**Catapult-launched electric survey aircraft, with its ground launcher**

**Who needs it and why**
- We supply mapping equipment to survey contractors through dealers.
- Their crews map quarries, forests and farmland where there is no runway. Two people arrive in one van.

**The job**
- Carry our 1.1 kg mapping camera, looking straight down: body 90 x 90 x 55 mm, lens 62 mm across and 44 mm long, four M3 threads on a 72 mm square, 12 to 30 V.
- Fly survey lines at 18 m/s for at least 60 minutes.
- Land without a strip, sinking at no more than 4.5 m/s.
- Stay under control for 15 minutes after the main supply fails.

**Launching**
- One person fires it from outside the wingspan.
- No hand force above 120 N to charge and fire it.
- Launch angle adjustable from 10° to 16° on level ground.

**Limits**
- Aircraft at most 16 kg in flight, span at most 3.3 m.
- Whole set at most 55 kg, without anything filled on site.
- No packed piece longer than 2.5 m.
- 22.2 V supply, to suit the crews' chargers; drive power 1,330 W.

**Surroundings and upkeep**
- Dry weather, dewy grass, dust.
- Dealers replace wing ends, tail and covers with hand tools.

**Volume and cost**
- 100 sets a year.
- Factory cost at most €6,500 a set, without the camera. Designs will change with customers' wishes, so money tied up in tooling must stay low.

---

**What the launch asks of everything**

I size for 14 kg in flight. A wing of 2.94 m span and 390 mm chord has 1.15 m². With a lift coefficient of 1.2 it stalls at √(2 × 137 / (1.225 × 1.15 × 1.2)) = 12.7 m/s. I want 1.2 times that, 15.3 m/s, at the end of the rail.

Over a 2.8 m stroke with 18 kg moving, a pull that falls from 2,200 N to nearly nothing stores 3,080 J. Take off 15% lost in the rubber, 140 J of climb and 340 J of friction, and 2,140 J remain: 15.4 m/s. That leaves almost no margin, so the speed must be measured. If the aircraft weighs more than 14 kg, it needs more cord or stroke. The price is a peak of 2,200 / 18 = 122 m/s². Each 1.78 kg battery then pushes back with 217 N, so each gets a wooden stop behind it.

**Rubber or compressed air**

An air cylinder of 50 mm bore would need 0.56 MPa over the same stroke, and 5.5 litres of compressed air a shot. That adds a tank, a valve and a compressor to the van and the price. Shock cord needs only a hand winch. Six endless rings of 10 mm cord give twelve strands at 183 N each. They run from the carriage round two rollers at the rail's head and back to the foot, so the long unstretched cord lies under the rail.

Each roller loads its end of the 15 mm axle with 2,200 N, 37.5 mm from the rail's face: 82 N m, or 249 MPa, which calls for hardened shaft steel.

**Where the propeller goes**

A propeller in the nose would share it with camera and batteries. I put it behind the pod, and carry the tail on two booms 992 mm apart, which leaves room for the 508 mm propeller. There is a catch: its axis sits 140 mm above the rail and its radius is 254 mm, so an upright blade would hit the rail. The motor has a rotor sensor, and its controller parks the blades level until the aircraft is clear. A wire rest under the blades backs it up.

At 6,000 rpm the propeller takes 1.75 N m, or 1,100 W at the shaft, from a 1,330 W motor. That is the motor's short peak, for the climb; it gives 1.5 N m continuously. An inverted V tail needs two surfaces and two servos, and ties the boom ends together.

**Plywood instead of moulds**

Moulded glass fibre would give a smooth pod, but every change means new moulds, and the cost aim rules that out at 100 sets. Pod, frames and ribs are laser-cut plywood, mostly 3 mm, located by tabs or threaded on the spar tubes, and glued. Wing skins are 0.8 mm plywood steamed over a form. The curved pod covers are 1 mm ASA sheet bent hot. Boom sockets, horns and the motor cowl are printed in PETG, where a wooden part would take many cuts.

Bending in the wing goes to two 7075-T6 tubes, 12 x 1 mm and 29 mm apart. At the pod wall a 4 g pull-up gives 166 N m, hence 5.7 kN in each tube and 165 MPa.

Each outer panel plugs into the centre tubes with two 9.8 mm carbon rods. A sliding rod can't take tension, so the rods work in plain bending: 86 N m at 4 g, shared by two, is about 460 MPa. I chose that for a wing that comes off with one screw and one strip of tape a side, and will proof-load the joint, also backwards as in a launch. At the rods' inner ends a tube bent alone would see about 620 MPa, beyond its yield, so the plywood web's share has to be worked out before release.

**Carriage, hook and winch**

The carriage is a 45 mm slot profile on acetal shoes in the rail's top slot. It has no wheels to align. Two aluminium blocks push on heels in the aircraft's belly runners, and lips hold the heels down. Barbs at the front keep the nose down until the aircraft moves forward.

A shuttle draws the carriage back. Its steel hook holds a needle roller, so that the release rolls instead of scraping; I estimate 85 N on the lanyard at full draw. A separate pin locks the hook. Both lanyards pass through a peg 1,550 mm to the side, beyond the 1,471 mm half span.

The bought winch has a 50:11 gear and a load brake. Near full draw the rope starts a second layer at 32.5 mm radius: 2,200 × 32.5 × 11 / 50 / 180 = 87 N at the crank, and about 103 N at 85% efficiency.

**Stopping the carriage**

The empty carriage arrives with about 350 J. It drives a ram out of the rail's head against a nylon rope inside the rail. At 3 kN and 230 mm the rope takes ½ × 3,000 × 0.23 = 345 J, and then draws the ram home. That leaves nothing to spare, so the rope's stretch must be measured first. This costs far less than a damper, but leaves no pad between ram and shoe.

**Coming down**

A belly landing at 14 m/s needs a strip. A 7 m² parachute with a drag coefficient of 2.2 sinks at √(2 × 137 / (1.225 × 7 × 2.2)) = 3.8 m/s, and at 4.1 m/s with 16 kg. Its bridle is tied round the upper spar tube, so the latch servo never carries the canopy. The 6 mm plywood runners that take the launch push also meet the grass.

**Control and power**

An aileron is 629 mm long and ends 62 mm behind its hinge. At 25 m/s and a hinge coefficient of 0.3 it asks 0.28 N m; a ruddervator asks 0.36 N m. The servos give 0.85 N m continuously. Arms and horns have nearly equal levers.

Two 16 Ah packs feed the motor through a plug on the pod's side that cuts the drive. A separate 7.3 Wh pack supports servos and autopilot. Wing leads part at plugs in the root ribs; tail leads are taped along the booms, with slack, and part at the boom sockets.

**Building and servicing**

The pod is glued up on its belly. Then come the spar tubes, inner ribs, skins and boom sockets. Outer panels are finished aside and plugged on; booms and tail are bolted. The motor controller and backup pack go on the belly before the walls; most other electronics go in later from above. The propeller and the arming plug come last. Batteries come out through the front hatch alone.

The rail is two lengths, 2,100 and 1,920 mm, joined by dowels and bolted plates.

**Check against the brief**

- Camera: mounting met, four M3 screws on a 72 mm square, on four dampers; supply met, 22.2 V within 12 to 30 V; its sway at launch and its view through the 36 x 52 mm port are to be tested. Looking straight down isn't shown: the pod's pitch at 18 m/s must be worked out, and the camera plate tilted to match.
- 60 minutes at 18 m/s: to be tested. With a glide ratio of 10 and 55% drive efficiency the motor draws 450 W. With about 30 W more for camera and electronics, 80% of 710 Wh lasts 71 minutes.
- Sink rate: met by calculation at sea level, 3.8 m/s, or 4.1 m/s with 16 kg, against 4.5 m/s.
- 15 minutes on backup: to be tested; the pack can give 29 W for that long.
- Firing from outside the span: met, the peg is 79 mm beyond the wing tip.
- Hand force: 103 N at the crank and 85 N at the lanyard by estimate; to be tested.
- Launch angle: met, 7° to 18.5° on level ground.
- Span: met, 2.94 m.
- Mass: to be weighed. I expect about 14 kg for the aircraft and 43 to 52 kg for the set.
- Packed length: met, under 2.3 m with the splice plates left on.
- 22.2 V: met. 1,330 W: met as a short peak, not continuously; the buyer has yet to say whether that will do, or the motor must grow.
- Dew and dust: to be tested. Wing skins and control surfaces are painted and the servos are sealed, but the motor is open, and the bare plywood of pod, wing tips and tail root caps needs varnish, which isn't in the model yet.
- Hand-tool repair: met for wing ends, tail, hatches, covers and motor cowl. Glued on, the cowl and the two skins ahead of and behind the parachute hatch couldn't be replaced by a dealer, so six M3 screws hold the cowl and four hold each skin. Whether pod and firewall stay stiff enough without the glue has to be tested.
- Cost: not costed. Parts and work have to be priced against €6,500, and the tooling apart. Plywood, stock profiles, the rope buffer and the bought winch serve it.

Weak spots remain. The acetal shoe that strikes the ram, and the ram's single M4 screw, will probably wear out early, so a pad between ram and shoe and a stronger screw joint are needed. The buffer rope must be drawn out before the rail can be parted. The catapult must never be fired empty: most of the 2,140 J would then reach a buffer rope sized for 350 J. So before the first shot the hook needs a second lock, which only an aircraft seated on the carriage holds open. This need is missed, and the model doesn't have the lock. At full draw the hook lies under the propeller, and the runners' heels stand 208 mm ahead of its pivot. How a feeler on the carriage can touch the aircraft there and move a lock on the shuttle has to be worked out, and the pull on the lanyard has to be measured with it fitted. A steel bar of 0.49 kg in the nose is dead weight that the balance needs.

design.py (build123d, millimetres) builds the pieces and their assembly, and ends with product, the parts list, where each made piece names the folder of its shop programs. Its other words: bodies: what moves as one, the first standing still; joins: how the copies of a body hold; joints: a tree, each at 0 in the pose drawn; stops: copies that meet at the end of a range; loops: pins that close a linkage; couples: gears, screws, belts and cables; springs: their two ends; cables: drawn only; order: each copy with the way it comes from, and how far; show: about six seconds of the product at work; beside: lies by the product; digs: goes into the ground; yearly: how many are made in a year; spec: the ratings, loads, sizes and flows of such a product; drives: what moves each axis; tools: tool points with their payload; balances: it walks, flies, swims or balances; unit: two parts of one bought reducer or screw. Part 1 of 5:

FILE: design.py
import math
from functools import cache

from build123d import *


SIDES = (-1, 1)  # left, right
PLAY, LEAD_IN, EDGE_BREAK = 0.2, 0.5, 0.3  # in a slot for a tab; chamfer; on a cut edge that a hand meets
CLEARANCE = {3: 3.4, 4: 4.5, 6: 6.6, 8: 9}  # holes for screws
PITCHES = {2: 0.4, 2.5: 0.45, 3: 0.5, 4: 0.7, 6: 1, 8: 1.25, 10: 1.5, 12: 1.75}
BOX_CORNER = 0.3  # inside a square tube
PRINTED_PILOT = 1.9  # for a 2.2 tapping screw

# ---- Launcher. Stations run aft along the rail from its foot, heights up from its top face.
ELEVATION, FOOT_HEIGHT = 16.5, 200
CELL, CORE_D, CORE_POCKET = 45, 10.2, 3.6  # light slot-10 profiles 45 x 45 and 45 x 90
SLOT_MOUTH, SLOT_WIDE, SLOT_LIP, SLOT_DEEP, SLOT_WALL = 10.2, 20, 6, 12.5, 1.5  # slot 10 of the 45 series
SLOT_SQUARE = 11  # the depth to which a slot has its full width
HALF = CELL / 2
SLOT_LINES = (-HALF, -HALF - CELL)
CHANNEL_Y = (SLOT_WIDE / 2 + HALF) / 2  # the middle of a hollow corner
CHANNEL_Z = CHANNEL_Y - HALF
RAIL_HEAD, RAIL_JOINT, RAIL_END = -4005, -1905, 15
BUFFER_TRAVEL, BUFFER_ROPE, BUFFER_HEAD, BUFFER_THREAD = 240, 8, (4, 18.5, 13), (4, 12, 15)  # the head's straight, radius and thickness; M4, tapped and drilled depth
ROPE_PLATE, CORE_THREAD = (44, 44, 6), (12, 24)
PLATE, HEAD_PLATE, ANCHOR_PLATE, TAIL_PLATE = 4, 5, 6, 6  # the plates that screw to a profile
SPLICE_LONG, SPLICE_HIGH, SPLICE_PITCH, SPLICE_COUNT = 280, 86, 45, 6
SPLICE_XS = [(k - (SPLICE_COUNT - 1) / 2) * SPLICE_PITCH for k in range(SPLICE_COUNT)]
NUT_BAR, RAIL_DOWEL = (270, 16, 6), (10, 80)
ROLLER_X, ROLLER_WIDE, ROLLER_D, ROLLER_BORE = -3720, 88, 56, 25
INNER_FLANGE, OUTER_FLANGE = (66, 3), (100, 4)
AXLE_D, BEARING_D, BEARING_WIDE, BEARING_RING = 15, 32, 9, 20.4  # 6002
SEAT_D, AXLE_BORE = BEARING_D - 0.02, AXLE_D + 0.03  # N7; reamed
ROLLER_GAP, SPACER_D, SPACER_BORE = 4, 20, 15.5
AXLE_HALF = HALF + ROLLER_GAP + ROLLER_WIDE - 0.5
CORD_D, CORD_FIRST, CORD_RINGS, CORD_BAR_D, CORD_BAR_HALF, CORD_PULL = 10, 40, 3, 14, 90, 2200  # rings a side; the pull of all at full draw, N
CORD_SPLICE = (-1160, -1010)
ANCHOR, ANCHOR_SCREWS, COLLAR, BAR_WASHER = (-432, -125), (-362, -277), (25, 12), (30, 6.4, 1.5)
GUSSET_SCREWS = (-28, 0)
FOOT_X, PIVOT_Z, FOOT_BAR, FOOT_CORNER, STAKE_Y = 35, 50, (80, 1000, 8), 10, 470
STAKE, PEG, PEG_AT, PEG_RING = (12, 450), (10, 300), (-220, 1550), 22
BAG, BAG_AHEAD, BAG_Y, REAR_BAG, BAG_ROWS = (380, 220), 25, 205, (230, -90), [(0, 0.82), (22, 0.97), (50, 1), (85, 0.84), (110, 0.45)]  # height and fullness
FOOT_SCREW, FOOT_SPACER = (16, 62), (20, 10.5)
LEG_H, LEG_RAKE, LEG_Y, LEG_SPLAY, LEG_TOP, LEG_CLAMP, LEG_CAP = -75, 5, 62, 30, 22, 60, 4
SPLAY_RANGE, ELEVATION_RANGE = (10, 69), (7, 20)
SPREAD_HOLE = 50  # above a leg's end
HEAD_SCREWS = (-3960, -3850)
RAIL_TIES = (-186, -158)

# ---- Carriage, shuttle and winch
BEAM_FRONT, BEAM_REAR, BEAM_LIFT = -3860, -3230, 3
BEAM_TOP = BEAM_LIFT + CELL
SHOE_LONG, SHOE_PAD, SHOE_NECK, SHOE_FOOT, SHOE_HOLE = 80, 40, 9.6, 19, 25
SHOE_SOLE, SHOE_NECK_LOW, SHOE_LOW, SHOE_RIB = 0.05, -SLOT_LIP - 0.4, PLAY - SLOT_SQUARE, SLOT_DEEP - PLAY
CARRIAGE_SHOES, SHUTTLE_SHOES = (-3560, -3285), (-336, -240)
CORD_BAR_X, FRONT_SCREWS, TAIL_SCREWS = -3770, (-3745, -3721), (-3358, -3285, -3242)
CROSS_HALF, SADDLE_WIDE, SADDLE_SCREW, GROOVE = 118, 32, 10, 6.6
SADDLE_X, SADDLE_LONG, SADDLE_HIGH, SADDLE_FLOOR = -3745, 30, 10.5, 3
FRONT_EDGE, JAW_GAP, JAW_HIGH, JAW_REACH, JAW_RAMP = SADDLE_X + 8, 0.7, 17, 6, 58  # a runner's jaw reaches under its saddle
PUSH_X, PUSH_GROOVE, PUSH_WALL, PUSH_HIGH, PUSH_FLOOR = -3340, 30, 15, 28, 17.3
PUSH_LIP, PUSH_SLOT = 4.5, (16, 8.2)  # the lip over a runner's heel, and the T-slot under it
CATCH_X, CATCH_D, CATCH_LONG, CATCH_THREAD = -3182, 12, 22, (6, 14, 17)  # M6, tapped and drilled depth
CATCH_ROLLER = (19, 12)  # needle track roller NATV 6
REST_WIRE, REST_BEND, REST_SCREW, REST_LEG = 4, 7.5, -3206, -3162
REST_Y, REST_DROP, REST_PRONG = 80, 21, (-3158, -3119)  # a prong lies so far under the propeller's axis
STROKE = 2800
BLOCK_FRONT, BLOCK_REAR, BLOCK_HIGH = CATCH_X + STROKE + CATCH_D / 2, -200, 32
BLOCK_TOP = BEAM_LIFT + BLOCK_HIGH
HOOK_X, HOOK_THICK, HOOK_LIFT, HOOK_SWING = -332, 8, 2, 18
HOOK_DRAW, HOOK_GAP, HOOK_TIP, HOOK_NOSE = 2.5, 0.7, 6.5, 26
HOOK_STOP, HOOK_POST, HOOK_LOCK, HOOK_EYE, HOOK_BORE, STOP_BORE = 34, 17, (5, -32), (88, 45), 12, 5.97
SHOULDER, SHOULDER_THREAD = (10, 16), (8, 13)  # ISO 7379
HOOK_END_PLAY = 0.7  # under the shoulder screw's head, more than plate and washer vary in thickness
SHOULDER_SUNK = SHOULDER[1] - HOOK_LIFT - HOOK_THICK - HOOK_END_PLAY
SAFETY_X, SAFETY_Z, SAFETY_PIN = HOOK_X + 11.5, 28, (6, 70)
SPRING_POST_X, SPRING_H, SPRING_D, SPRING_WIRE, SPRING_COILS, SPRING_FREE = -255, 53.5, 10, 1.4, 26, 55
EYE_X, THIMBLE = -238, (24, 10.4, 9.5)
WINCH_HALF, WINCH_SCREWS = 50, (-180, -140, -26)
WINCH_MODULE, PINION_TEETH, WHEEL_TEETH, DRUM, DRUM_D, ROPE_D, MESH_ANGLE = 2.5, 11, 50, (-62, 104), 50, 5, 53
MESH = WINCH_MODULE * (PINION_TEETH + WHEEL_TEETH) / 2
PINION = (DRUM[0] - MESH * math.cos(math.radians(MESH_ANGLE)), DRUM[1] - MESH * math.sin(math.radians(MESH_ANGLE)))
CRANK_LONG, CRANK_DOWN, GRIP_Y, GRIP_LONG = 180, 43, -120, 125  # a short crank and grip, which leave the hand room under the tail

# ---- Pod. Stations run aft from the wing's leading edge, heights up from the belly.
FLOWN, SUNK = -6535, -28
SEAT_H = 90  # its belly above the rail when it sits on the carriage
PLY, THICK_PLY, COVER = 3, 6, 1
POD_HALF, POD_TOP, POD_END = 140, 162, 625
INSIDE = POD_HALF - PLY
POD_LINE = [(POD_END, 0), (-262, 0, 150), (-349, 29, 27), (-349, 84, 40), (-255, 122, 200), (-25, POD_TOP, 60), (275, POD_TOP, 300), (POD_END, 41)]
BELLY_FRONT, BELLY_TABS, BELLY_TAB = -180, (-100, -35, 60, 200, 330, 442, 510, 568), 28
SLAT_WIDE, SLATS = 22, [(-337, 52, 0), (-329, 77, 135), (-309, 29, 72), (-262, 16, 90), (488, 75, 71)]
POST_Y, POST_TABS, POST_TAB = 50, (104, 144), 22
RUNNER_Y, RUNNER_NOSE, RUNNER_STEP, RUNNER_TAIL, RUNNER_TABS, RUNNER_TAB = 100, 20, 490, 545, (130, 280, 430), 40
TRAY_Z, TRAY_FRONT, DECK_Z, DECK_END = 27, -298, 55, 440
DECK_TABS, DECK_TAB = (90, 280, 412), 45
FRAME_TABS, FRAME_TAB, REAR_FRAME_X = (85, 130), 30, 203
FIREWALL_X, FIREWALL_TAB, COWL_X, COWL_HALF, COWL_TOP, COWL_WALL = POD_END - THICK_PLY, (18, 30), 520, 60, 86, 2
COWL_LUG, COWL_SCREW_Y, COWL_SCREW_ZS, COWL_FOOT_X = 10, 50, (12, 76), 528  # four screws through the firewall, two through the belly
NOSE_LAP, NOSE_SCREW = -160, (-168, 95)
NUT_HOLE = {3: 4.3, 4: 5.3}  # for the barrels of flanged nuts
FRONT_HATCH, HATCH_SKIRT, HATCH_SCREWS, HATCH_SCREW_DROP = (-190, -45), 26, (-52, 52), 13
HATCH_TONGUE = (42, 125)  # long and half wide
CROWN_END, CHUTE_HINGE_X, CHUTE_HINGE_Y, MID_END = 18, 201, 90, 335
BATTEN, BATTEN_XS, BATTEN_SCREW_Y = (18, 10), (346, 508), 95
WALL_BLOCK, WALL_BLOCK_X = (36, 12, BATTEN[1]), -208
SKIN_BLOCK, SKIN_BLOCK_XS = (12, 12, BATTEN[1]), (-38, 10, 213, 329)  # two pairs under the crown skin, two under the mid skin, all on straight parts of the top line
TRAY_BLOCK, TRAY_BLOCK_AT = (30, 60, TRAY_Z - PLY), (-140, 90)
BALANCE_BAR, BALANCE_SCREW = (20, 260, 12), 115
TRAY_LEDGE = (-255, -5, 10)  # from, to, square
PACK, PACK_X, PACK_Y, STRAP = (172, 75, 66), -217, 86.5, (20, 1.5)
BULKHEAD_X, BULKHEAD_ZS, BULKHEAD_TAB, CHEEK = -310, (42, 92), 26, 18
LENS_X, LENS_D, LENS_PORT, LENS_WINDOW, CAMERA_BODY, CAMERA_SCREW = -215, 62, (36, 52), (44, 60, 2), (90, 90, 55), 36
DAMPER, DAMPER_AT, CAMERA_PLATE = (15, 20), (57, 38), (130, 90, 2)
BOARD, BOARD_X, BOARD_HOLE, BOARD_LIFT = (100, 110, 1.6), -66, (45, 50), 6
BOARD_CORNER, BOARD_SCREW = 3, 3.2
BOARD_PLUGS = {
    "left pack": (-32, 16), "right pack": (-32, 40), "arming": (14, 28), "motor": (36, 28), "switch": (13, -1), "camera": (-40, -3),
    "autopilot": (-29, -49), "standby": (-14, -49), "servo rail": (14, -47.5), "backup": (42, -23),
}
PILOT_X, PILOT_SCREWS, PILOT_EYE = -291, (64, 86), (-280, 132)
UNITS = {  # station, offset, height and turn; long, wide, high, sockets
    "Autopilot": ((366, 0, DECK_Z + PLY, 0), (52, 104, 17, 14)),
    "Telemetry radio": ((366, -92, DECK_Z + PLY, 0), (52, 28, 11, 2)),
    "Control receiver": ((360, 92, DECK_Z + PLY, 0), (40, 24, 10, 2)),
    "Satellite receiver": ((0, 405, 0, -90), (50, 50, 15, 1)),  # on the right wing's back, abreast of the leads' grommet, where its compass is far from the motor's current
    "Video transmitter": ((250, -85, DECK_Z + PLY, 180), (36, 28, 10, 2)),
    "Backup pack": ((-68, 97, PLY, 180), (72, 40, 21, 1)),
    "Motor controller": ((548, 0, PLY, 0), (76, 38, 20, 3)),
}
CHUTE, CHUTE_X, BRIDLE_Y = (130, 210, POD_TOP - DECK_Z - 2 * PLY, 20), 132, 114
ARMING, ARMING_WINDOW, ARMING_SCREW = (-24, 85), (21.4, 11), 15  # XT90 panel socket
SWITCHES, SWITCH_BODY = [(-24, 112), (-24, 136)], (19, 12.7)  # main and backup
LATCH_X, LATCH_Z = 9, 141
MOTOR_Z, MOTOR_D, MOTOR_CIRCLE, CROSS_THICK, CROSS_SCREW = 50, 55, 30, 4, 27  # four M4 on a 30 circle
PROP_SEAT, PROP_HUB, PROP_PITCH = 53, 12, 254
BLADE = [(9, 18, 10), (40, 26, 8), (80, 38, 6), (130, 42, 4), (190, 33, 3), (235, 21, 2), (254, 8, 1.2)]  # radius, chord, thickness

# ---- Wing, booms and tail. Heights run from the chord line.
CHORD, WING_Z, INCIDENCE, SKIN, GLUE = 390, 22, 1, 0.8, 0.05
AIRFOIL = [(CHORD, -0.9), (110, -17, 1000), (25, -14.5, 120), (0, -8.2, 11), (0, 8, 11), (24, 20.5, 90), (140, 37.5, 500), (CHORD, 0.9)]  # near NACA 2412
SPAR_X, SPAR_ZS, SPAR_D, SPAR_WALL, REAR_SPAR, REAR_SPAR_D = 138, (-6, 23), 12, 1, (268, 11), 8
JOINT_Y, RIB_PITCH, RIB_END = 514, 159, 376
TIP_Y = JOINT_Y + 6 * RIB_PITCH
CENTRE_RIBS = [POD_HALF + k * RIB_PITCH for k in range(3)]
OUTER_RIBS = [JOINT_Y + k * RIB_PITCH for k in range(6)]
FRONT_WAY, REAR_WAY, WAY = (73, 6), (205, 8), (84, 20)  # cable ways
WING_PLUGS, WING_PLUG = [(-1, REAR_WAY), (1, REAR_WAY), (1, FRONT_WAY)], (24, 12)
TUBE_PLAY, JOINER_D, JOINER_LONG = 0.25, 9.8, 240
HINGE_X, HINGE_GAP, KNUCKLE, LEAF, LEAF_SCREW = 328, 2, 1.6, 0.8, (9, 4)
AILERON_BAY, AILERON_HINGES, HORN_Y, AILERON_SPAR = (OUTER_RIBS[1] + PLY, OUTER_RIBS[5]), (730, 960, 1255), 1010, 14
WING_SERVO, SERVO_WINDOW, SERVO_RAILS, SERVO_RAIL = (-83, -10.5), (-106, -42, 1002, 1056), (-111, -37), 10
SERVO_HATCH_YS, SERVO_HATCH_THICK = (1006, 1052), 1.6
EAR, LEAD_HOLE, GROMMET_HOLE, PITOT_Y, PITOT_HOLE = (-85, 527), (235, 471), 10, 748, 4.2
LEAD_PLUG, LEAD_PLUG_AT = (30, 9, 5), (385, 488)
BOOM_Y, BOOM_Z, BOOM, BOOM_WALL, BOOM_ENDS = 496, 16, 25, 1.2, (412.5, 1180)
STUB, STUB_WALL, STUB_ENDS, SOCKET, SOCKET_ENDS, SOCKET_STEP = 22, 1.2, (250, 540), 30, (122, 412), 213
STUB_BOLTS, TAIL_BOLTS = (442, 522), (1095, 1157)
WIDE_TAPE, NARROW_TAPE, WING_TAPE, WING_TAPE_YS = 55, 36, (50, 0.2), (JOINT_Y, TIP_Y - 60)
WIDE_TAPES, NARROW_TAPES = [(-1, 604), (1, 580)], [(-1, 817), (-1, 1026), (1, 702), (1, 862), (1, 1032)]
LEAD_LOOPS = {-1: [(990, 850, 14), (790, 640, 4)], 1: [(1005, 890, 10), (835, 730, 34)]}  # slack between the tapes: from, to, high
APEX_Z, ANHEDRAL, TAIL_FRONT, TAIL_REAR = 380, 35, 1055, 1270
TAIL_TUBE, TAIL_WALL, TAIL_SPAR_X, TAIL_SPAN, TAIL_BOLT_IN = 10, 0.8, 1130, (5, 595), 17
TAIL_TUBES = (TAIL_FRONT + TAIL_TUBE / 2, TAIL_SPAR_X)
TAIL_MID = sum(TAIL_SPAN) / 2
TAIL_HINGE_X, TAIL_EDGE, RUDDER_SPAN, TAIL_HORN, TAIL_HINGE_Y = 1192, 18, 518, 45, 220
RUDDER, EDGE, STRIP, RIDGE, RIDGE_REACH, ROOT, ROOT_FROM = 6, 1.5, 1.5, 1.5, 32, 1.5, 563
TAIL_SERVO = (-29, 6)
TAIL_RIB, RIB_TONGUE, SERVO_FRAME = 14, 2.5, (-16, 13.5)  # wide; under the spar; the frame's edges, from the servo's middle

# ---- Standard servo, 40 x 20, holes 48 x 10, 25-tooth spline; heights from under its lugs
SERVO_CASE, SERVO_WIDE, SERVO_LOW, SERVO_HIGH = (-10, 30), 20, -27, 9
SERVO_HOLES, LUG = [(x, y) for x in (-14, 34) for y in (-5, 5)], 2.5
ARM_LONG, ARM_LOW, ARM_HIGH = 20, 13, 16
MOUNT_FACE, MOUNT_FLANGE, MOUNT_HALF, MOUNT_SCREW = 6, 2.5, 13, (10, -35)
AILERON_EYE, TAIL_EYE, HORN_BLADE, HORN_BASE, HORN_SCREW = (-3, 21.5), (8, 22), 6, 2, (20, 7.5)
AILERON_NOSE, TAIL_NOSE = 10.5, 6.5  # a horn's front corner, ahead of its eye: it leaves a wall of 2.5 or more round the insert
ROD_END_WIDE, ROD_END_LONG, LINK_BUSH = 6, 16, 4.6
TAIL_HINGES = (-TAIL_HINGE_Y, TAIL_HORN + ARM_LOW + TAIL_RIB / 2, TAIL_HINGE_Y)  # each on a rib; the middle one holds the servo


def sin(angle):
    return math.sin(math.radians(angle))


def cos(angle):
    return math.cos(math.radians(angle))


def tap_drill(d):
    return round(d - PITCHES[d] + 0.01, 1)


def slope(a, b):
    return math.degrees(math.atan2(b[1] - a[1], b[0] - a[0]))


def point(frame, *at):
    return tuple((frame * Pos(*at)).position)


def way(frame, *along):
    return tuple((frame * Pos(*along)).position - frame.position)


def seen_from(frame, other, *at):
    """The station and height, in one frame, of a point of another."""
    return point(frame.inverse() * other, *at)[::2]


def facing(frame, at, normal, x_dir=None):
    return frame * Location(Plane(at, x_dir=x_dir, z_dir=normal))


def pod_top(x):
    """A frame on the straight part of the pod's top line at station x."""
    a, b = next((a, b) for a, b in zip(POD_LINE[3:], POD_LINE[4:]) if a[0] <= x <= b[0])
    return Pos(x, 0, a[1] + (b[1] - a[1]) * (x - a[0]) / (b[0] - a[0])) * Rot(0, -slope(a, b), 0)


def on_top(x):
    return point(pod_top(x), 0, 0, 0)[::2]


GROUND = Location()
RAIL = Pos(0, 0, FOOT_HEIGHT) * Rot(0, ELEVATION, 0)
HEAD = RAIL * Pos(RAIL_HEAD, 0, LEG_H) * Rot(0, LEG_RAKE, 0)
LEG = {s: HEAD * Pos(-HALF, s * LEG_Y, 0) * Rot(s * LEG_SPLAY, 0, 0) for s in SIDES}
LEG_LONG = math.floor(min(point(LEG[1], x, y, 0)[2] for x in (-HALF, HALF) for y in (-HALF, HALF)) / way(LEG[1], 0, 0, 1)[2]) + 1 - LEG_CAP
PIVOT = seen_from(RAIL, GROUND, FOOT_X, 0, PIVOT_Z)
AIR = RAIL * Pos(FLOWN, 0, SUNK)
FLIGHT = (PUSH_X - RUNNER_STEP - FLOWN, 0, SEAT_H - SUNK)
WING_IN_POD = Pos(0, 0, WING_Z) * Rot(0, INCIDENCE, 0)
WING = AIR * WING_IN_POD
TOP_FALL = -slope(AIRFOIL[-2], AIRFOIL[-1])
WEDGE = math.tan(math.radians(TOP_FALL + slope(AIRFOIL[1], AIRFOIL[0])))
AILERON_CHORD = (CHORD - HINGE_X) / cos(TOP_FALL)
TOP = Pos(HINGE_X, 0, AIRFOIL[-1][1] + AILERON_CHORD * sin(TOP_FALL)) * Rot(0, TOP_FALL, 0)  # on the wing's flat back, at the hinge line
PANEL = {s: WING * Pos(0, 0, APEX_Z) * Rot(-s * ANHEDRAL, 0, 0) for s in SIDES}
MOTOR = facing(AIR, (POD_END + CROSS_THICK, 0, MOTOR_Z), (1, 0, 0), (0, 1, 0))
HATCH_FRAME = pod_top(sum(FRONT_HATCH) / 2)
SPARS_IN_POD = [point(WING_IN_POD, SPAR_X, 0, z)[::2] for z in SPAR_ZS]
SPRING_LONG = SPRING_POST_X - HOOK_X - 4


# ---- Features that many pieces share

def block(x0, x1, y0, y1, z0, z1, mode=Mode.ADD):
    with Locations(((x0 + x1) / 2, (y0 + y1) / 2, (z0 + z1) / 2)):
        Box(abs(x1 - x0), abs(y1 - y0), abs(z1 - z0), mode=mode)


def disc(d, z0, z1, mode=Mode.ADD, at=((0, 0),)):
    with Locations(*[(x, y, (z0 + z1) / 2) for x, y in at]):
        Cylinder(d / 2, abs(z1 - z0), mode=mode)


def cross_disc(d, y0, y1, at, mode=Mode.ADD):
    """Round bosses or bores along y, at stations and heights."""
    with Locations(*[(x, (y0 + y1) / 2, z) for x, z in at]):
        Cylinder(d / 2, abs(y1 - y0), rotation=(90, 0, 0), mode=mode)


def axial_disc(d, x0, x1, z, mode=Mode.ADD):
    """A round boss or bore along x, at a height."""
    with Locations(((x0 + x1) / 2, 0, z)):
        Cylinder(d / 2, abs(x1 - x0), rotation=(0, 90, 0), mode=mode)


def patch(x0, x1, y0, y1, mode=Mode.ADD):
    with Locations(((x0 + x1) / 2, (y0 + y1) / 2)):
        Rectangle(abs(x1 - x0), abs(y1 - y0), mode=mode)


def tabs(at, wide, high):
    with Locations(*at):
        Rectangle(wide, high)


def slots(at, wide, high):
    with Locations(*at):
        Rectangle(wide + PLAY, high + PLAY, mode=Mode.SUBTRACT)


def holes(at, d):
    with Locations(*at):
        Circle(d / 2, mode=Mode.SUBTRACT)


def windows(at, wide, high, radius):
    with Locations(*at):
        RectangleRounded(wide, high, radius, mode=Mode.SUBTRACT)


def four(x, y, centre=0):
    return [(centre + i * x, j * y) for j in SIDES for i in SIDES]


def leaf_holes(hand, ys=(0,), hinge=0):
    """The screw holes of fixed (-1) or moving (1) leaves at offsets along a hinge line."""
    return [(hinge + hand * LEAF_SCREW[0], y + s * LEAF_SCREW[1]) for y in ys for s in SIDES]


def rounded_line(corners, shift=0.0, closed=False):
    """Straights and arcs through corners (x, y, radius), shifted to the left."""
    spots, count, turns = [Vector(*c[:2]) for c in corners], len(corners), []
    for k, corner in enumerate(corners):
        before = (spots[k] - spots[k - 1] if closed or k else spots[1] - spots[0]).normalized()
        after = (spots[(k + 1) % count] - spots[k]).normalized() if closed or k < count - 1 else before
        left_before, left_after = Vector(-before.Y, before.X), Vector(-after.Y, after.X)
        tip = spots[k] + (left_before + left_after) * (shift / (1 + before.dot(after)))
        if len(corner) < 3:
            turns.append((tip,))
            continue
        angle = math.atan2(before.cross(after).Z, before.dot(after))
        radius = corner[2] - math.copysign(1, angle) * shift
        reach = radius * math.tan(abs(angle) / 2)
        crown = tip + (after - before).normalized() * (radius / math.cos(angle / 2) - radius)
        turns.append((tip - before * reach, crown, tip + after * reach))
    edges = []
    for k, turn in enumerate(turns):
        if len(turn) == 3:
            edges.append(Edge.make_three_point_arc(*turn))
        if closed or k < count - 1:
            edges.append(Edge.make_line(turn[-1], turns[(k + 1) % count][0]))
    return edges


def bent_line(corners, radius):
    """Straights and arcs of one radius through corners in space."""
    spots, edges = [Vector(corner) for corner in corners], []
    start = spots[0]
    for before, tip, after in zip(spots, spots[1:], spots[2:]):
        into, out = (tip - before).normalized(), (after - tip).normalized()
        reach = radius * math.tan(math.radians(into.get_angle(out)) / 2)
        if (tip - into * reach - start).length > 0.01:
            edges.append(Edge.make_line(start, tip - into * reach))
        start = tip + out * reach
        edges.append(Edge.make_tangent_arc(tip - into * reach, into, start))
    return [*edges, Edge.make_line(start, spots[-1])]


def upward(face):
    return face if face.normal_at().Z > 0 else -face


def outline(corners):
    """The area inside corners (x, y, radius)."""
    return upward(Face(Wire(rounded_line(corners, closed=True))))


def folded(corners, thickness):
    """The section of a sheet that lies to the left of a line through corners (x, y, radius)."""
    one, other = rounded_line(corners), rounded_line(corners, thickness)
    ends = [Edge.make_line(one[0] @ 0, other[0] @ 0), Edge.make_line(one[-1] @ 1, other[-1] @ 1)]
    return upward(Face(Wire(one + other + ends)))


def airfoil(inset=0.0):
    line = rounded_line(AIRFOIL, -inset)
    return upward(Face(Wire([*line, Edge.make_line(line[-1] @ 1, line[0] @ 0)])))


def mirrored(piece):
    with BuildPart() as part:
        add(piece)
        mirror(about=Plane.XZ, mode=Mode.REPLACE)
    return part.part


def round_tube(d, bore, long):
    with BuildPart() as part:
        disc(d, 0, long)
        disc(bore, 0, long, Mode.SUBTRACT)
    return part.part


def box_section(size, wall):
    with BuildSketch() as section:
        RectangleRounded(size, size, wall + BOX_CORNER)
        RectangleRounded(size - 2 * wall, size - 2 * wall, BOX_CORNER, mode=Mode.SUBTRACT)
    return section.sketch


@cache
def slot_section(cells):
    """A slot-10 profile, one cell wide, with hollow corners and lips."""
    floor, lip, wide, mouth = HALF - SLOT_DEEP, HALF - SLOT_LIP, SLOT_WIDE / 2, SLOT_MOUTH / 2
    void, wall, pocket = wide + SLOT_WALL, HALF - SLOT_WALL, floor - SLOT_WALL - CORE_POCKET / 2
    flank = [(floor, floor - SLOT_WALL), (HALF - SLOT_SQUARE, wide), (lip, wide), (lip, mouth), (HALF + 1, mouth)]
    slot = [(x, -y) for x, y in flank] + flank[::-1]
    middles = [(k - (cells - 1) / 2) * CELL for k in range(cells)]
    with BuildSketch() as section:
        RectangleRounded(CELL, cells * CELL, 3)
        with Locations(*[(0, y) for y in middles]):
            Circle(CORE_D / 2, mode=Mode.SUBTRACT)
            windows(four(pocket, pocket), CORE_POCKET, CORE_POCKET, 0.8)
        with Locations(*[Pos(0, y) * Rot(0, 0, a) for y in middles for a in (0, 180)], *[Pos(0, s * middles[-1]) * Rot(0, 0, s * 90) for s in SIDES]):
            Polygon(*slot, align=None, mode=Mode.SUBTRACT)
            for s in SIDES:
                patch(lip + SLOT_WALL, wall, s * (mouth + SLOT_WALL), s * (void + 2), Mode.SUBTRACT)
        windows(four(CHANNEL_Y, middles[-1] + CHANNEL_Y), wall - void, wall - void, 1)
        if cells > 1:
            quarter = [(wall, HALF - void), (wide, HALF - void), (floor - SLOT_WALL, HALF - floor)]
            upper = quarter + [(-x, y) for x, y in quarter[::-1]]
            Polygon(*upper, *[(-x, -y) for x, y in upper], align=None, mode=Mode.SUBTRACT)
    return section.sketch


# ---- Launcher

@cache
def make_front_rail():
    with BuildPart() as part:
        with BuildSketch(Plane.YZ.offset(RAIL_HEAD)), Locations((0, -CELL)):
            add(slot_section(2))
        extrude(amount=RAIL_JOINT - RAIL_HEAD)
        cross_disc(AXLE_BORE, -HALF, HALF, [(ROLLER_X, SLOT_LINES[0])], Mode.SUBTRACT)
    return part.part


@cache
def make_rear_rail():
    """Its upper core is tapped M12 at the foot."""
    d, deep = CORE_THREAD
    with BuildPart() as part:
        with BuildSketch(Plane.YZ.offset(RAIL_JOINT)), Locations((0, -CELL)):
            add(slot_section(2))
        extrude(amount=RAIL_END - RAIL_JOINT)
        axial_disc(d, RAIL_END - deep, RAIL_END, SLOT_LINES[0], Mode.SUBTRACT)
    return part.part


@cache
def make_splice_plate():
    with BuildPart() as part:
        with BuildSketch(Plane.XZ):
            RectangleRounded(SPLICE_LONG, SPLICE_HIGH, 4)
            holes([(x, s * HALF) for x in SPLICE_XS for s in SIDES], 8.5)
        extrude(amount=PLATE / 2, both=True)
    return part.part


@cache
def make_nut_bar():
    """Lies in a side slot across the rail's joint; tapped M8."""
    long, wide, thick = NUT_BAR
    with BuildPart() as part:
        block(-long / 2, long / 2, -wide / 2, wide / 2, -thick, 0)
        disc(8, -thick, 0, Mode.SUBTRACT, [(x, 0) for x in SPLICE_XS])
    return part.part


@cache
def make_anchor_plate():
    x, z = ANCHOR
    front, rear = ANCHOR_SCREWS[0] - 22, ANCHOR_SCREWS[1] + 22
    with BuildPart() as part:
        with BuildSketch(Plane.XZ):
            add(outline([(front, -4, 5), (front, -84, 30), (x - 20, z + 10, 14), (x - 14, z - 24, 14), (rear, -90, 8), (rear, -4, 5)]))
            holes([(sx, sz) for sx in ANCHOR_SCREWS for sz in SLOT_LINES], 8.5)
            holes([ANCHOR], CORD_BAR_D + 0.3)
        extrude(amount=ANCHOR_PLATE / 2, both=True)
    return part.part


@cache
def make_gusset():
    x, z = PIVOT
    front = GUSSET_SCREWS[0] - 16
    with BuildPart() as part:
        with BuildSketch(Plane.XZ):
            add(outline([(front, -3, 5), (front, -92, 10), (x - 26, z - 34, 16), (x + 44, z - 14, 16), (RAIL_END + 10, -3, 10)]))
            holes([(sx, sz) for sx in GUSSET_SCREWS for sz in SLOT_LINES], 8.5)
            holes([PIVOT], 10.3)
        extrude(amount=PLATE / 2, both=True)
    return part.part


@cache
def make_foot_bar():
    """A stake goes through each end, and takes the recoil."""
    wide, long, thick = FOOT_BAR
    with BuildPart() as part:
        with BuildSketch():
            RectangleRounded(wide, long, FOOT_CORNER)
            holes([(0, s * STAKE_Y) for s in SIDES], STAKE[0] + 1)
        extrude(amount=thick)
        with Locations(*[Pos(x, y) * Rot(180, 0, 0) for x, y in four(*FOOT_SCREW)]):
            CounterSinkHole(CLEARANCE[8] / 2, 9, counter_sink_angle=90)
    return part.part


@cache
def make_foot_bracket():
    y, z, half = HALF + PLATE, FOOT_BAR[2], FOOT_SCREW[0] + 16
    with BuildPart() as part:
        with BuildSketch(Plane.YZ):
            add(folded([(y, PIVOT_Z + 20), (y, z, 2 * PLATE), (FOOT_SCREW[1] + 20, z)], PLATE))
        extrude(amount=half, both=True)
        cross_disc(10.3, y, y + PLATE, [(0, PIVOT_Z)], Mode.SUBTRACT)
        disc(CLEARANCE[8], z, z + PLATE, Mode.SUBTRACT, four(*FOOT_SCREW)[2:])
    return part.part


@cache
def make_foot_spacer():
    return round_tube(*FOOT_SPACER, CELL)


@cache
def make_right_head_bracket():
    """Carries a leg on a pivot hole and an arc slot."""
    top, low, reach, long = 26, -80, 135, 175
    with BuildPart() as part:
        with BuildSketch(Plane.XY.offset(low)):
            add(folded([(0, reach), (0, HALF, 3 * HEAD_PLATE), (long, HALF)], HEAD_PLATE))
        extrude(amount=top - low + 15)
        with BuildSketch(Plane.XZ):
            add(outline([(-1, low), (28, low, 5), (55, -22, 20), (long - 2, 4, 8), (long - 2, top + 13, 8), (28, top, 20), (-1, top)]))
        extrude(amount=-reach, mode=Mode.INTERSECT)
        with BuildSketch(Plane.YZ):
            with Locations((LEG_Y, 0)):
                Circle(4.15)
            SlotArc(Edge.make_circle(LEG_CLAMP, Plane((LEG_Y, 0, 0)), SPLAY_RANGE[0] - 90, SPLAY_RANGE[1] - 90), 8.3)
            Polygon((reach, top), (reach - 50, top), (reach, top - 36), align=None)
            Polygon((reach, low), (reach, low + 34), (reach - 40, low), align=None)
        extrude(amount=HEAD_PLATE, mode=Mode.SUBTRACT)
        cross_disc(8.5, HALF, HALF + HEAD_PLATE, [seen_from(HEAD, RAIL, x, 0, SLOT_LINES[1]) for x in HEAD_SCREWS], Mode.SUBTRACT)
    return part.part


@cache
def make_left_head_bracket():
    return mirrored(make_right_head_bracket())


@cache
def make_leg():
    with BuildPart() as part:
        with BuildSketch(Plane.XY.offset(-LEG_LONG)):
            add(slot_section(1))
        extrude(amount=LEG_LONG + LEG_TOP)
        cross_disc(6, -HALF, HALF, [(0, SPREAD_HOLE - LEG_LONG)], Mode.SUBTRACT)
    return part.part


@cache
def make_axle():
    """Ground shaft, tapped M10 in the soft core of each end."""
    with BuildPart() as part:
        disc(AXLE_D, -AXLE_HALF, AXLE_HALF)
        for s in SIDES:
            disc(10, s * AXLE_HALF, s * (AXLE_HALF - 18), Mode.SUBTRACT)
            disc(10 - PITCHES[10], s * AXLE_HALF, s * (AXLE_HALF - 22), Mode.SUBTRACT)
    return part.part


@cache
def make_roller():
    """Six cords run side by side between its flanges, whose rims are chamfered on both sides; a 6002 bearing sits in each end."""
    seat, bore, barrel, lead = SEAT_D / 2, ROLLER_BORE / 2, ROLLER_D / 2, LEAD_IN
    (inner_d, inner), (outer_d, outer) = INNER_FLANGE, OUTER_FLANGE
    far = ROLLER_WIDE
    with BuildPart() as part:
        with BuildSketch(Plane.XZ):
            Polygon((seat + lead, 0), (inner_d / 2 - lead, 0), (inner_d / 2, lead), (inner_d / 2, inner - lead), (inner_d / 2 - lead, inner), (barrel, inner), (barrel, far - outer),
                    (outer_d / 2 - lead, far - outer), (outer_d / 2, far - outer + lead), (outer_d / 2, far - lead), (outer_d / 2 - lead, far), (seat + lead, far), (seat, far - lead),
                    (seat, far - BEARING_WIDE), (bore, far - BEARING_WIDE), (bore, BEARING_WIDE), (seat, BEARING_WIDE), (seat, lead), align=None)
        revolve(axis=Axis.Z)
    return part.part


@cache
def make_axle_spacer():
    return round_tube(SPACER_D, SPACER_BORE, ROLLER_GAP)


@cache
def make_bearing_spacer():
    return round_tube(SPACER_D, SPACER_BORE, ROLLER_WIDE - 2 * BEARING_WIDE)


@cache
def make_cord_bar():
    """The cord rings are looped over one in the carriage and one under the foot; a wide washer on each end keeps them on."""
    with BuildPart() as part:
        cross_disc(CORD_BAR_D, -CORD_BAR_HALF, CORD_BAR_HALF, [(0, 0)])
        for s in SIDES:
            cross_disc(6, s * CORD_BAR_HALF, s * (CORD_BAR_HALF - 13), [(0, 0)], Mode.SUBTRACT)
            cross_disc(6 - PITCHES[6], s * CORD_BAR_HALF, s * (CORD_BAR_HALF - 16), [(0, 0)], Mode.SUBTRACT)
    return part.part


@cache
def make_buffer():
    """A T-section ram in the top slot: the front shoe drives it out of the rail's head, against the buffer rope"""
    d, threaded, drilled = BUFFER_THREAD
    with BuildPart() as part:
        with BuildSketch(Plane.YZ.offset(RAIL_HEAD)):
            patch(-SHOE_NECK / 2, SHOE_NECK / 2, SHOE_NECK_LOW, -LEAD_IN)
            patch(-SHOE_FOOT / 2, SHOE_FOOT / 2, SHOE_LOW, SHOE_NECK_LOW)
        extrude(amount=CARRIAGE_SHOES[0] - SHOE_LONG / 2 - RAIL_HEAD)
        axial_disc(d, RAIL_HEAD, RAIL_HEAD + threaded, CHANNEL_Z, Mode.SUBTRACT)
        axial_disc(tap_drill(d), RAIL_HEAD, RAIL_HEAD + drilled, CHANNEL_Z, Mode.SUBTRACT)
    return part.part


ROPE_GROOVE, HEAD_SCREW_SEAT, HEAD_SCREW_BORE = BUFFER_ROPE + 0.4, 10, 7.5


def half_round(radius):
    with BuildSketch() as plan:
        with Locations((-BUFFER_HEAD[0], 0)):
            Circle(radius)
        patch(-BUFFER_HEAD[0], radius, -radius, radius, Mode.SUBTRACT)
        patch(-BUFFER_HEAD[0], 0, -radius, radius)
    return plan.sketch


@cache
def make_buffer_head():
    """The buffer rope's bight lies in its groove, and draws it back against the rail's head"""
    straight, radius, thick = BUFFER_HEAD
    with BuildPart() as part:
        extrude(half_round(radius), amount=thick / 2, both=True)
        extrude(half_round(radius), amount=ROPE_GROOVE / 2, both=True, mode=Mode.SUBTRACT)
        extrude(half_round(CHANNEL_Y - BUFFER_ROPE / 2), amount=ROPE_GROOVE / 2, both=True)
        axial_disc(CLEARANCE[4], -straight - radius, 0, 0, Mode.SUBTRACT)
        axial_disc(HEAD_SCREW_BORE, -straight - radius, -HEAD_SCREW_SEAT, 0, Mode.SUBTRACT)
    return part.part


@cache
def make_rope_plate():
    """On the rail's foot; the buffer rope's two knots bear behind its notches"""
    wide, high, thick = ROPE_PLATE
    with BuildPart() as part:
        with BuildSketch():
            with Locations((0, CHANNEL_Y / 2)):
                RectangleRounded(wide, high, 3)
            holes([(0, 0)], CORE_THREAD[0] + 1)
            with Locations(*[(s * HALF, CHANNEL_Y) for s in SIDES]):
                SlotCenterToCenter(2 * (HALF - CHANNEL_Y), ROPE_GROOVE, mode=Mode.SUBTRACT)
        extrude(amount=thick)
    return part.part


CORD_BAR_BORE = CORD_BAR_D + 0.03  # reamed
CARRIAGE_SCREWS = [(x + s * SHOE_HOLE, 0) for x in CARRIAGE_SHOES for s in SIDES]


@cache
def make_carriage_beam():
    with BuildPart() as part:
        with BuildSketch(Plane.YZ.offset(BEAM_FRONT)), Locations((0, BEAM_LIFT + HALF)):
            add(slot_section(1))
        extrude(amount=BEAM_REAR - BEAM_FRONT)
        disc(CLEARANCE[6], BEAM_LIFT, BEAM_TOP, Mode.SUBTRACT, CARRIAGE_SCREWS)
        cross_disc(CORD_BAR_BORE, -HALF, HALF, [(CORD_BAR_X, BEAM_LIFT + HALF)], Mode.SUBTRACT)
    return part.part


def shoe(rib):
    """Runs on the rail's top and under the lips of its slot; tapped M6."""
    half = SHOE_LONG / 2
    with BuildPart() as part:
        block(-half, half, -SHOE_PAD / 2, SHOE_PAD / 2, SHOE_SOLE, BEAM_LIFT)
        block(-half, half, -SHOE_NECK / 2, SHOE_NECK / 2, SHOE_NECK_LOW, BEAM_LIFT + rib)
        block(-half, half, -SHOE_FOOT / 2, SHOE_FOOT / 2, SHOE_LOW, SHOE_NECK_LOW)
        disc(6, SHOE_LOW, BEAM_LIFT + rib, Mode.SUBTRACT, [(s * SHOE_HOLE, 0) for s in SIDES])
    return part.part


@cache
def make_slide_shoe():
    return shoe(0)


@cache
def make_carriage_shoe():
    """Its rib fills the beam's lower slot, so that the buffer's blow can't bend the screws."""
    return shoe(SHOE_RIB)


def saddle_screws(x):
    return [(x, s * RUNNER_Y + k * SADDLE_SCREW) for s in SIDES for k in SIDES]


@cache
def make_front_plate():
    """Carries the saddles, which overhang its front edge."""
    saddle = SADDLE_X + SADDLE_LONG / 2
    with BuildPart() as part:
        with BuildSketch():
            half = [(saddle + 20, CROSS_HALF, 4), (FRONT_EDGE, CROSS_HALF, 4), (FRONT_EDGE, RUNNER_Y - SADDLE_WIDE / 2, 10), (CORD_BAR_X - 10, HALF, 10)]
            add(outline(half + [(x, -y, r) for x, y, r in half[::-1]]))
            holes([(x, 0) for x in FRONT_SCREWS], 8.5)
            holes(saddle_screws(saddle), CLEARANCE[4])
        extrude(amount=PLATE)
    return part.part


@cache
def make_tail_plate():
    """Carries the push blocks; on its tongue the catch pin, and the blade rest in an M6 thread."""
    front, rear = PUSH_X - PUSH_GROOVE - 3, PUSH_X + PUSH_WALL + 3
    with BuildPart() as part:
        with BuildSketch():
            half = [(CATCH_X + 14, HALF, 8), (rear + 45, HALF, 15), (rear, CROSS_HALF, 4), (front, CROSS_HALF, 4)]
            add(outline(half + [(x, -y, r) for x, y, r in half[::-1]]))
            holes([(x, 0) for x in TAIL_SCREWS], 8.5)
            holes([(CATCH_X, 0)], CLEARANCE[6])
            holes(saddle_screws(PUSH_X - PUSH_GROOVE / 2), CLEARANCE[4])
            holes([(REST_SCREW, 0)], 6)
        extrude(amount=TAIL_PLATE)
    return part.part


@cache
def make_saddle():
    """A belly runner lies in its groove, with its jaw under the front edge; tapped M4."""
    with BuildPart() as part:
        block(-SADDLE_LONG / 2, SADDLE_LONG / 2, -SADDLE_WIDE / 2, SADDLE_WIDE / 2, 0, SADDLE_HIGH)
        block(-SADDLE_LONG / 2, SADDLE_LONG / 2, -GROOVE / 2, GROOVE / 2, SADDLE_FLOOR, SADDLE_HIGH, Mode.SUBTRACT)
        disc(4, 0, SADDLE_HIGH, Mode.SUBTRACT, [(0, s * SADDLE_SCREW) for s in SIDES])
    return part.part


@cache
def make_push_block():
    """Its rear wall pushes on the heel of a belly runner, and its lip holds the heel down; tapped M4"""
    front, wall, half = -PUSH_GROOVE / 2, PUSH_GROOVE / 2, SADDLE_WIDE / 2
    with BuildPart() as part:
        block(front, wall + PUSH_WALL, -half, half, 0, PUSH_HIGH)
        block(front, wall - PUSH_LIP, -GROOVE / 2, GROOVE / 2, PUSH_FLOOR, PUSH_HIGH, Mode.SUBTRACT)
        block(wall - PUSH_LIP - GROOVE, wall - PUSH_LIP, -half, half, PUSH_FLOOR, PUSH_HIGH, Mode.SUBTRACT)
        block(wall - PUSH_SLOT[0], wall, -half, half, PUSH_FLOOR, PUSH_FLOOR + PUSH_SLOT[1], Mode.SUBTRACT)
        disc(4, 0, 10, Mode.SUBTRACT, [(0, s * SADDLE_SCREW) for s in SIDES])
        disc(3.3, 0, 13, Mode.SUBTRACT, [(0, s * SADDLE_SCREW) for s in SIDES])
    return part.part


def rest_corners():
    """From the left prong's tip, round the clamp screw, to the right one's."""
    low, high = BEAM_TOP + TAIL_PLATE + REST_WIRE / 2, SEAT_H + MOTOR_Z - REST_DROP
    half = [(REST_PRONG[0], REST_Y, high), (REST_PRONG[1], REST_Y, high), (REST_LEG, REST_BEND, low), (REST_SCREW - REST_BEND, REST_BEND, low)]
    return [(x, -y, z) for x, y, z in half] + half[::-1]


@cache
def make_blade_rest():
    """A prong under each blade keeps the propeller level on the carriage; they are open forward, and the legs straddle the catch screw"""
    with BuildPart() as part:
        with BuildLine() as path:
            add(bent_line(rest_corners(), REST_BEND))
        with BuildSketch(Plane(rest_corners()[0], z_dir=(1, 0, 0))):
            Circle(REST_WIRE / 2)
        sweep(path=path.wire())
    return part.part


@cache
def make_catch_pin():
    """Hangs under the carriage's tongue, and clamps the catch roller to it; tapped M6."""
    d, threaded, drilled = CATCH_THREAD
    with BuildPart() as part:
        disc(CATCH_D, -CATCH_LONG, 0)
        chamfer(part.edges().filter_by(GeomType.CIRCLE).sort_by(Axis.Z)[-1], LEAD_IN)
        disc(d, -threaded, 0, Mode.SUBTRACT)
        disc(d - PITCHES[d], -drilled, 0, Mode.SUBTRACT)
    return part.part


SHUTTLE_SCREWS = [(x + s * SHOE_HOLE, 0) for x in SHUTTLE_SHOES for s in SIDES]
SHOULDER_SEATS = [(HOOK_X, 0), (EYE_X, 0)]
SHOULDER_TAP, POST_TAP = (22, 26), (16, 19)  # tapped and drilled depth


@cache
def make_shuttle_block():
    """Two shoulder screws are sunk in reamed seats; the safety pin goes right across it."""
    d = SHOULDER_THREAD[0]
    with BuildPart() as part:
        block(BLOCK_FRONT, BLOCK_REAR, -HALF, HALF, BEAM_LIFT, BLOCK_TOP)
        with Locations(*[(x, y, BLOCK_TOP) for x, y in SHUTTLE_SCREWS]):
            CounterSinkHole(CLEARANCE[6] / 2, 6.75, counter_sink_angle=90)
        disc(SHOULDER[0], BLOCK_TOP - SHOULDER_SUNK, BLOCK_TOP, Mode.SUBTRACT, SHOULDER_SEATS)
        for size, (threaded, drilled), at in ((d, SHOULDER_TAP, SHOULDER_SEATS), (4, POST_TAP, [(SPRING_POST_X, HOOK_POST)])):
            disc(size, BLOCK_TOP - threaded, BLOCK_TOP, Mode.SUBTRACT, at)
            disc(tap_drill(size), BLOCK_TOP - drilled, BLOCK_TOP, Mode.SUBTRACT, at)
        disc(STOP_BORE, BEAM_LIFT, BLOCK_TOP, Mode.SUBTRACT, [(HOOK_X + HOOK_STOP, 0)])
        cross_disc(SAFETY_PIN[0] + PLAY, -HALF, HALF, [(SAFETY_X, SAFETY_Z)], Mode.SUBTRACT)
    return part.part


HOOK_FACE = math.hypot(HOOK_X - CATCH_X - STROKE, HOOK_DRAW) + CATCH_ROLLER[0] / 2 + HOOK_GAP


@cache
def make_release_hook():
    """Its face is an arc about a point beside the pivot, so the cords draw it shut; the nose is a lead-in, and about 85 N on the lanyard opens it at full draw."""
    face, throat, (eye_x, eye_y), (lock_x, lock_y) = HOOK_FACE, -CATCH_ROLLER[0] / 2 - 1.5, HOOK_EYE, HOOK_LOCK
    with BuildSketch() as mouth:
        with Locations((0, -HOOK_DRAW)):
            Circle(face)
        Polygon((-face - 1, throat), (26 - face, throat), (-18, HOOK_TIP + 4), (-face - 1, HOOK_TIP + 4), align=None, mode=Mode.INTERSECT)
        fillet(mouth.vertices().group_by(Axis.Y)[0], 5)
    with BuildPart() as part:
        with BuildSketch() as plan:
            add(outline([(-face - 3.5, HOOK_TIP, 2), (-face - HOOK_NOSE, throat - 1, 4), (-face - 12, -28, 10), (lock_x - 17, -28, 8), (lock_x - 9, lock_y - 9, 7), (lock_x + 9, lock_y - 9, 7),
                         (lock_x + 17, -21, 8), (HOOK_STOP + 10, -21, 6), (HOOK_STOP + 12, 12, 15), (eye_x + 14, eye_y - 2, 8), (eye_x + 3, eye_y + 13, 8), (10, HOOK_POST + 8, 10),
                         (-10, HOOK_POST + 7, 6), (-17, HOOK_TIP, 4)]))
            add(mouth.sketch, mode=Mode.SUBTRACT)
            fillet(plan.vertices().sort_by_distance((-face + 1, HOOK_TIP, 0))[0], 1.5)
            SlotArc(Edge.make_circle(HOOK_STOP, start_angle=-HOOK_SWING, end_angle=0), 6.2, mode=Mode.SUBTRACT)
            holes([(0, 0)], HOOK_BORE)
            holes([HOOK_LOCK], STOP_BORE)
            holes([HOOK_EYE], 6.4)
            holes([(0, HOOK_POST)], 4)
        extrude(amount=HOOK_THICK)
    return part.part


@cache
def make_hook_spring():
    return round_tube(SPRING_D, SPRING_D - 2 * SPRING_WIRE, SPRING_LONG)


# ---- Pod

def pod_wall():
    """What both sides of the pod have."""
    with BuildSketch() as wall:
        add(outline(POD_LINE))
        with Locations(*[(x, 0) for x in BELLY_TABS]):
            Rectangle(BELLY_TAB + PLAY, 2 * PLY, mode=Mode.SUBTRACT)
        for x, z, angle in SLATS:
            outward = 1 if z > 60 else -1
            with Locations(Pos(x, z) * Rot(0, 0, angle) * Pos(outward * 4, 0)):
                Rectangle(SLAT_WIDE + 8, PLY + PLAY, mode=Mode.SUBTRACT)
        slots([(x, DECK_Z + PLY / 2) for x in DECK_TABS], DECK_TAB, PLY)
        slots([(x + PLY / 2, z) for x in (0, REAR_FRAME_X) for z in FRAME_TABS], PLY, FRAME_TAB)
        patch(FIREWALL_X, POD_END, FIREWALL_TAB[0] - PLAY / 2, FIREWALL_TAB[1] + PLAY / 2, Mode.SUBTRACT)
        holes(SPARS_IN_POD, SPAR_D + TUBE_PLAY)
        for (x, z), d in ((REAR_SPAR, REAR_SPAR_D + TUBE_PLAY), (FRONT_WAY, 14), (REAR_WAY, 20)):
            holes([point(WING_IN_POD, x, 0, z)[::2]], d)
        holes([point(HATCH_FRAME, x, 0, -HATCH_SCREW_DROP)[::2] for x in HATCH_SCREWS], NUT_HOLE[3])
    return wall.sketch

@cache
def make_left_side():
    with BuildPart() as part:
        with BuildSketch(Plane.XZ):
            add(pod_wall())
            holes([(PILOT_X, z) for z in PILOT_SCREWS], CLEARANCE[3])
        extrude(amount=PLY / 2, both=True)
    return part.part


@cache
def make_right_side():
    with BuildPart() as part:
        with BuildSketch(Plane.XZ):
            add(pod_wall())
            slots([ARMING], *ARMING_WINDOW)
            holes([(ARMING[0] + s * ARMING_SCREW, ARMING[1]) for s in SIDES], CLEARANCE[3])
            slots(SWITCHES, *SWITCH_BODY)
        extrude(amount=PLY / 2, both=True)
    return part.part


@cache
def make_belly():
    with BuildPart() as part:
        with BuildSketch():
            patch(BELLY_FRONT, POD_END, -INSIDE, INSIDE)
            tabs([(x, 0) for x in BELLY_TABS], BELLY_TAB, 2 * POD_HALF)
            slots([(x, s * POST_Y) for x in POST_TABS for s in SIDES], POST_TAB, PLY)
            slots([(x, s * RUNNER_Y) for x in RUNNER_TABS for s in SIDES], RUNNER_TAB, THICK_PLY)
            holes([(NOSE_SCREW[0], s * NOSE_SCREW[1]) for s in SIDES], NUT_HOLE[3])
            holes([(COWL_FOOT_X, s * COWL_SCREW_Y) for s in SIDES], CLEARANCE[3])
        extrude(amount=PLY)
    return part.part


def runner_depth(x):
    """The runner's sole lies along the line on which the aircraft leaves its saddles."""
    return BEAM_TOP + PLATE + SADDLE_FLOOR - SEAT_H + (x - RUNNER_STEP + PUSH_X - SADDLE_X) * FLIGHT[2] / FLIGHT[0]


@cache
def make_runner():
    """Landing skid and launch plate. Its jaw is a solid barb: lowered onto the saddle, the ramp slides the aircraft forward until jaw and heel drop in; the push then draws both under their edges."""
    edge, top = RUNNER_STEP + SADDLE_X - PUSH_X, BEAM_TOP + PLATE - JAW_GAP - SEAT_H
    throat, tip, low = edge - 2, edge + JAW_REACH, top - JAW_HIGH
    foot = tip - (JAW_HIGH - 2) * cos(JAW_RAMP) / sin(JAW_RAMP)
    neck, heel = RUNNER_STEP - PUSH_LIP - 0.5, BEAM_TOP + TAIL_PLATE + PUSH_FLOOR + PUSH_SLOT[1] - 0.5 - SEAT_H
    with BuildPart() as part:
        with BuildSketch(Plane.XZ):
            add(outline([(RUNNER_NOSE, 0), (RUNNER_NOSE, -2), (foot - 18, low, 15), (foot, low, 3), (tip, top - 2), (tip, top, 1), (throat, top, 1), (throat, runner_depth(throat), 1),
                         (RUNNER_STEP, runner_depth(RUNNER_STEP)), (RUNNER_STEP, heel), (neck, heel, 0.5), (neck, -2), (RUNNER_TAIL, -2), (RUNNER_TAIL, 0)]))
            tabs([(x, PLY / 2) for x in RUNNER_TABS], RUNNER_TAB, PLY)
        extrude(amount=THICK_PLY / 2, both=True)
    return part.part


@cache
def make_slat():
    with BuildPart() as part:
        with BuildSketch():
            Rectangle(SLAT_WIDE, 2 * POD_HALF)
            holes([(0, s * BALANCE_SCREW) for s in SIDES], CLEARANCE[4])
        extrude(amount=PLY / 2, both=True)
    return part.part


@cache
def make_balance_bar():
    """Screwed to the foremost slat, it brings the centre of gravity to 32% of the chord; tapped M4"""
    long, wide, high = BALANCE_BAR
    with BuildPart() as part:
        block(-long / 2, long / 2, -wide / 2, wide / 2, 0, high)
        disc(4, 0, high, Mode.SUBTRACT, [(0, s * BALANCE_SCREW) for s in SIDES])
    return part.part


@cache
def make_spar_post():
    """Ties both spar tubes to belly and deck"""
    with BuildPart() as part:
        with BuildSketch(Plane.XZ):
            patch(POST_TABS[0] - 16, POST_TABS[1] + 30, PLY, DECK_Z)
            tabs([(x, z + PLY / 2) for x in POST_TABS for z in (0, DECK_Z)], POST_TAB, PLY)
            holes(SPARS_IN_POD, SPAR_D + TUBE_PLAY)
        extrude(amount=PLY / 2, both=True)
    return part.part


@cache
def make_front_frame():
    """Front wall of the parachute bay, with the latch servo's window"""
    with BuildPart() as part:
        with BuildSketch(Plane.YZ):
            patch(-INSIDE, INSIDE, PLY, POD_TOP)
            tabs([(0, z) for z in FRAME_TABS], 2 * POD_HALF, FRAME_TAB)
            windows([(0, 40)], 190, 18, 6)
            windows([(s * 80, 108) for s in SIDES], 80, 70, 15)
            patch(-MOUNT_HALF - 0.3, MOUNT_HALF + 0.3, LATCH_Z + SERVO_LOW - 0.6, LATCH_Z + 12, Mode.SUBTRACT)
            holes([(s * MOUNT_SCREW[0], LATCH_Z + MOUNT_SCREW[1]) for s in SIDES], CLEARANCE[3])
        extrude(amount=PLY)
    return part.part


@cache
def make_rear_frame():
    """Rear wall of the parachute bay"""
    with BuildPart() as part:
        with BuildSketch(Plane.YZ):
            patch(-INSIDE, INSIDE, DECK_Z + PLY, POD_TOP)
            tabs([(0, z) for z in FRAME_TABS], 2 * POD_HALF, FRAME_TAB)
            windows([(k * 85, 110) for k in (-1, 0, 1)], 66, 70, 15)
        extrude(amount=PLY)
    return part.part


@cache
def make_deck():
    """Floor of the parachute bay and shelf for the avionics."""
    with BuildPart() as part:
        with BuildSketch():
            patch(PLY, DECK_END, -INSIDE, INSIDE)
            tabs([(x, 0) for x in DECK_TABS], DECK_TAB, 2 * POD_HALF)
            slots([(x, s * POST_Y) for x in POST_TABS for s in SIDES], POST_TAB, PLY)
            windows([(x, s * 95) for x in (60, 150) for s in SIDES], 70, 56, 12)
            windows([(48, 0), (SPAR_X, 0), (245, 0)], 60, 70, 12)
            windows([(308, 0)], 36, 210, 10)
        extrude(amount=PLY)
    return part.part


STRAP_SLOTS = [(PACK_X, s * (PACK_Y + k * (PACK[1] + STRAP[1]) / 2)) for s in SIDES for k in SIDES]


@cache
def make_tray():
    """Carries the packs, the camera and the power board"""
    with BuildPart() as part:
        with BuildSketch():
            patch(TRAY_FRONT, 0, -INSIDE, INSIDE)
            holes([(LENS_X, 0)], LENS_D + 8)
            holes(four(*DAMPER_AT, LENS_X), CLEARANCE[4])
            holes(four(*BOARD_HOLE, BOARD_X), NUT_HOLE[3])
            slots(STRAP_SLOTS, STRAP[0] + 2, 3)
            windows([(BOARD_X, 0)], 70, 76, 12)
            windows([(BOARD_X + 6, UNITS["Backup pack"][0][1])], 100, 48, 5)
        extrude(amount=PLY)
    return part.part


@cache
def make_tray_block():
    """Props the tray under a pack"""
    long, wide, high = TRAY_BLOCK
    with BuildPart() as part:
        block(-long / 2, long / 2, -wide / 2, wide / 2, 0, high)
    return part.part


@cache
def make_pack_stop():
    """Takes a pack's weight in the launch"""
    with BuildPart() as part:
        block(0, BATTEN[0], -30, 30, 0, BATTEN[1])
    return part.part


@cache
def make_tray_ledge():
    """Carries the tray's edge along a wall"""
    front, rear, size = TRAY_LEDGE
    with BuildPart() as part:
        block(front, rear, -size / 2, size / 2, -size, 0)
    return part.part


BULKHEAD_HIGH = BULKHEAD_ZS[1] - BULKHEAD_ZS[0]


@cache
def make_pack_bulkhead():
    """Stops the packs when the parachute opens"""
    with BuildPart() as part:
        with BuildSketch(Plane.YZ):
            Rectangle(2 * (INSIDE - PLY), BULKHEAD_HIGH)
            Rectangle(2 * INSIDE, BULKHEAD_TAB)
        extrude(amount=THICK_PLY / 2, both=True)
    return part.part


@cache
def make_bulkhead_cheek():
    """Glued inside a wall, it takes a tenon of the pack bulkhead"""
    with BuildPart() as part:
        with BuildSketch(Plane.XZ):
            RectangleRounded(CHEEK, BULKHEAD_HIGH, 2)
            slots([(0, 0)], THICK_PLY, BULKHEAD_TAB)
        extrude(amount=PLY / 2, both=True)
    return part.part


@cache
def make_wall_block():
    """Takes an upper screw of the nose skin, and leaves the way out free for a pack"""
    long, wide, high = WALL_BLOCK
    with BuildPart() as part:
        block(-long / 2, long / 2, -wide / 2, wide / 2, -high, 0)
        disc(NUT_HOLE[3], -high, 0, Mode.SUBTRACT)
    return part.part


@cache
def make_skin_block():
    """Glued inside a wall, it takes a screw of the crown skin or the mid skin"""
    long, wide, high = SKIN_BLOCK
    with BuildPart() as part:
        block(-long / 2, long / 2, -wide / 2, wide / 2, -high, 0)
        disc(NUT_HOLE[3], -high, 0, Mode.SUBTRACT)
    return part.part


@cache
def make_batten():
    """Takes the screws of a cover"""
    with BuildPart() as part:
        block(-BATTEN[0] / 2, BATTEN[0] / 2, -INSIDE, INSIDE, -BATTEN[1], 0)
        disc(NUT_HOLE[3], -BATTEN[1], 0, Mode.SUBTRACT, [(0, s * BATTEN_SCREW_Y) for s in SIDES])
    return part.part


CROSS_SCREWS = four(CROSS_SCREW, CROSS_SCREW)
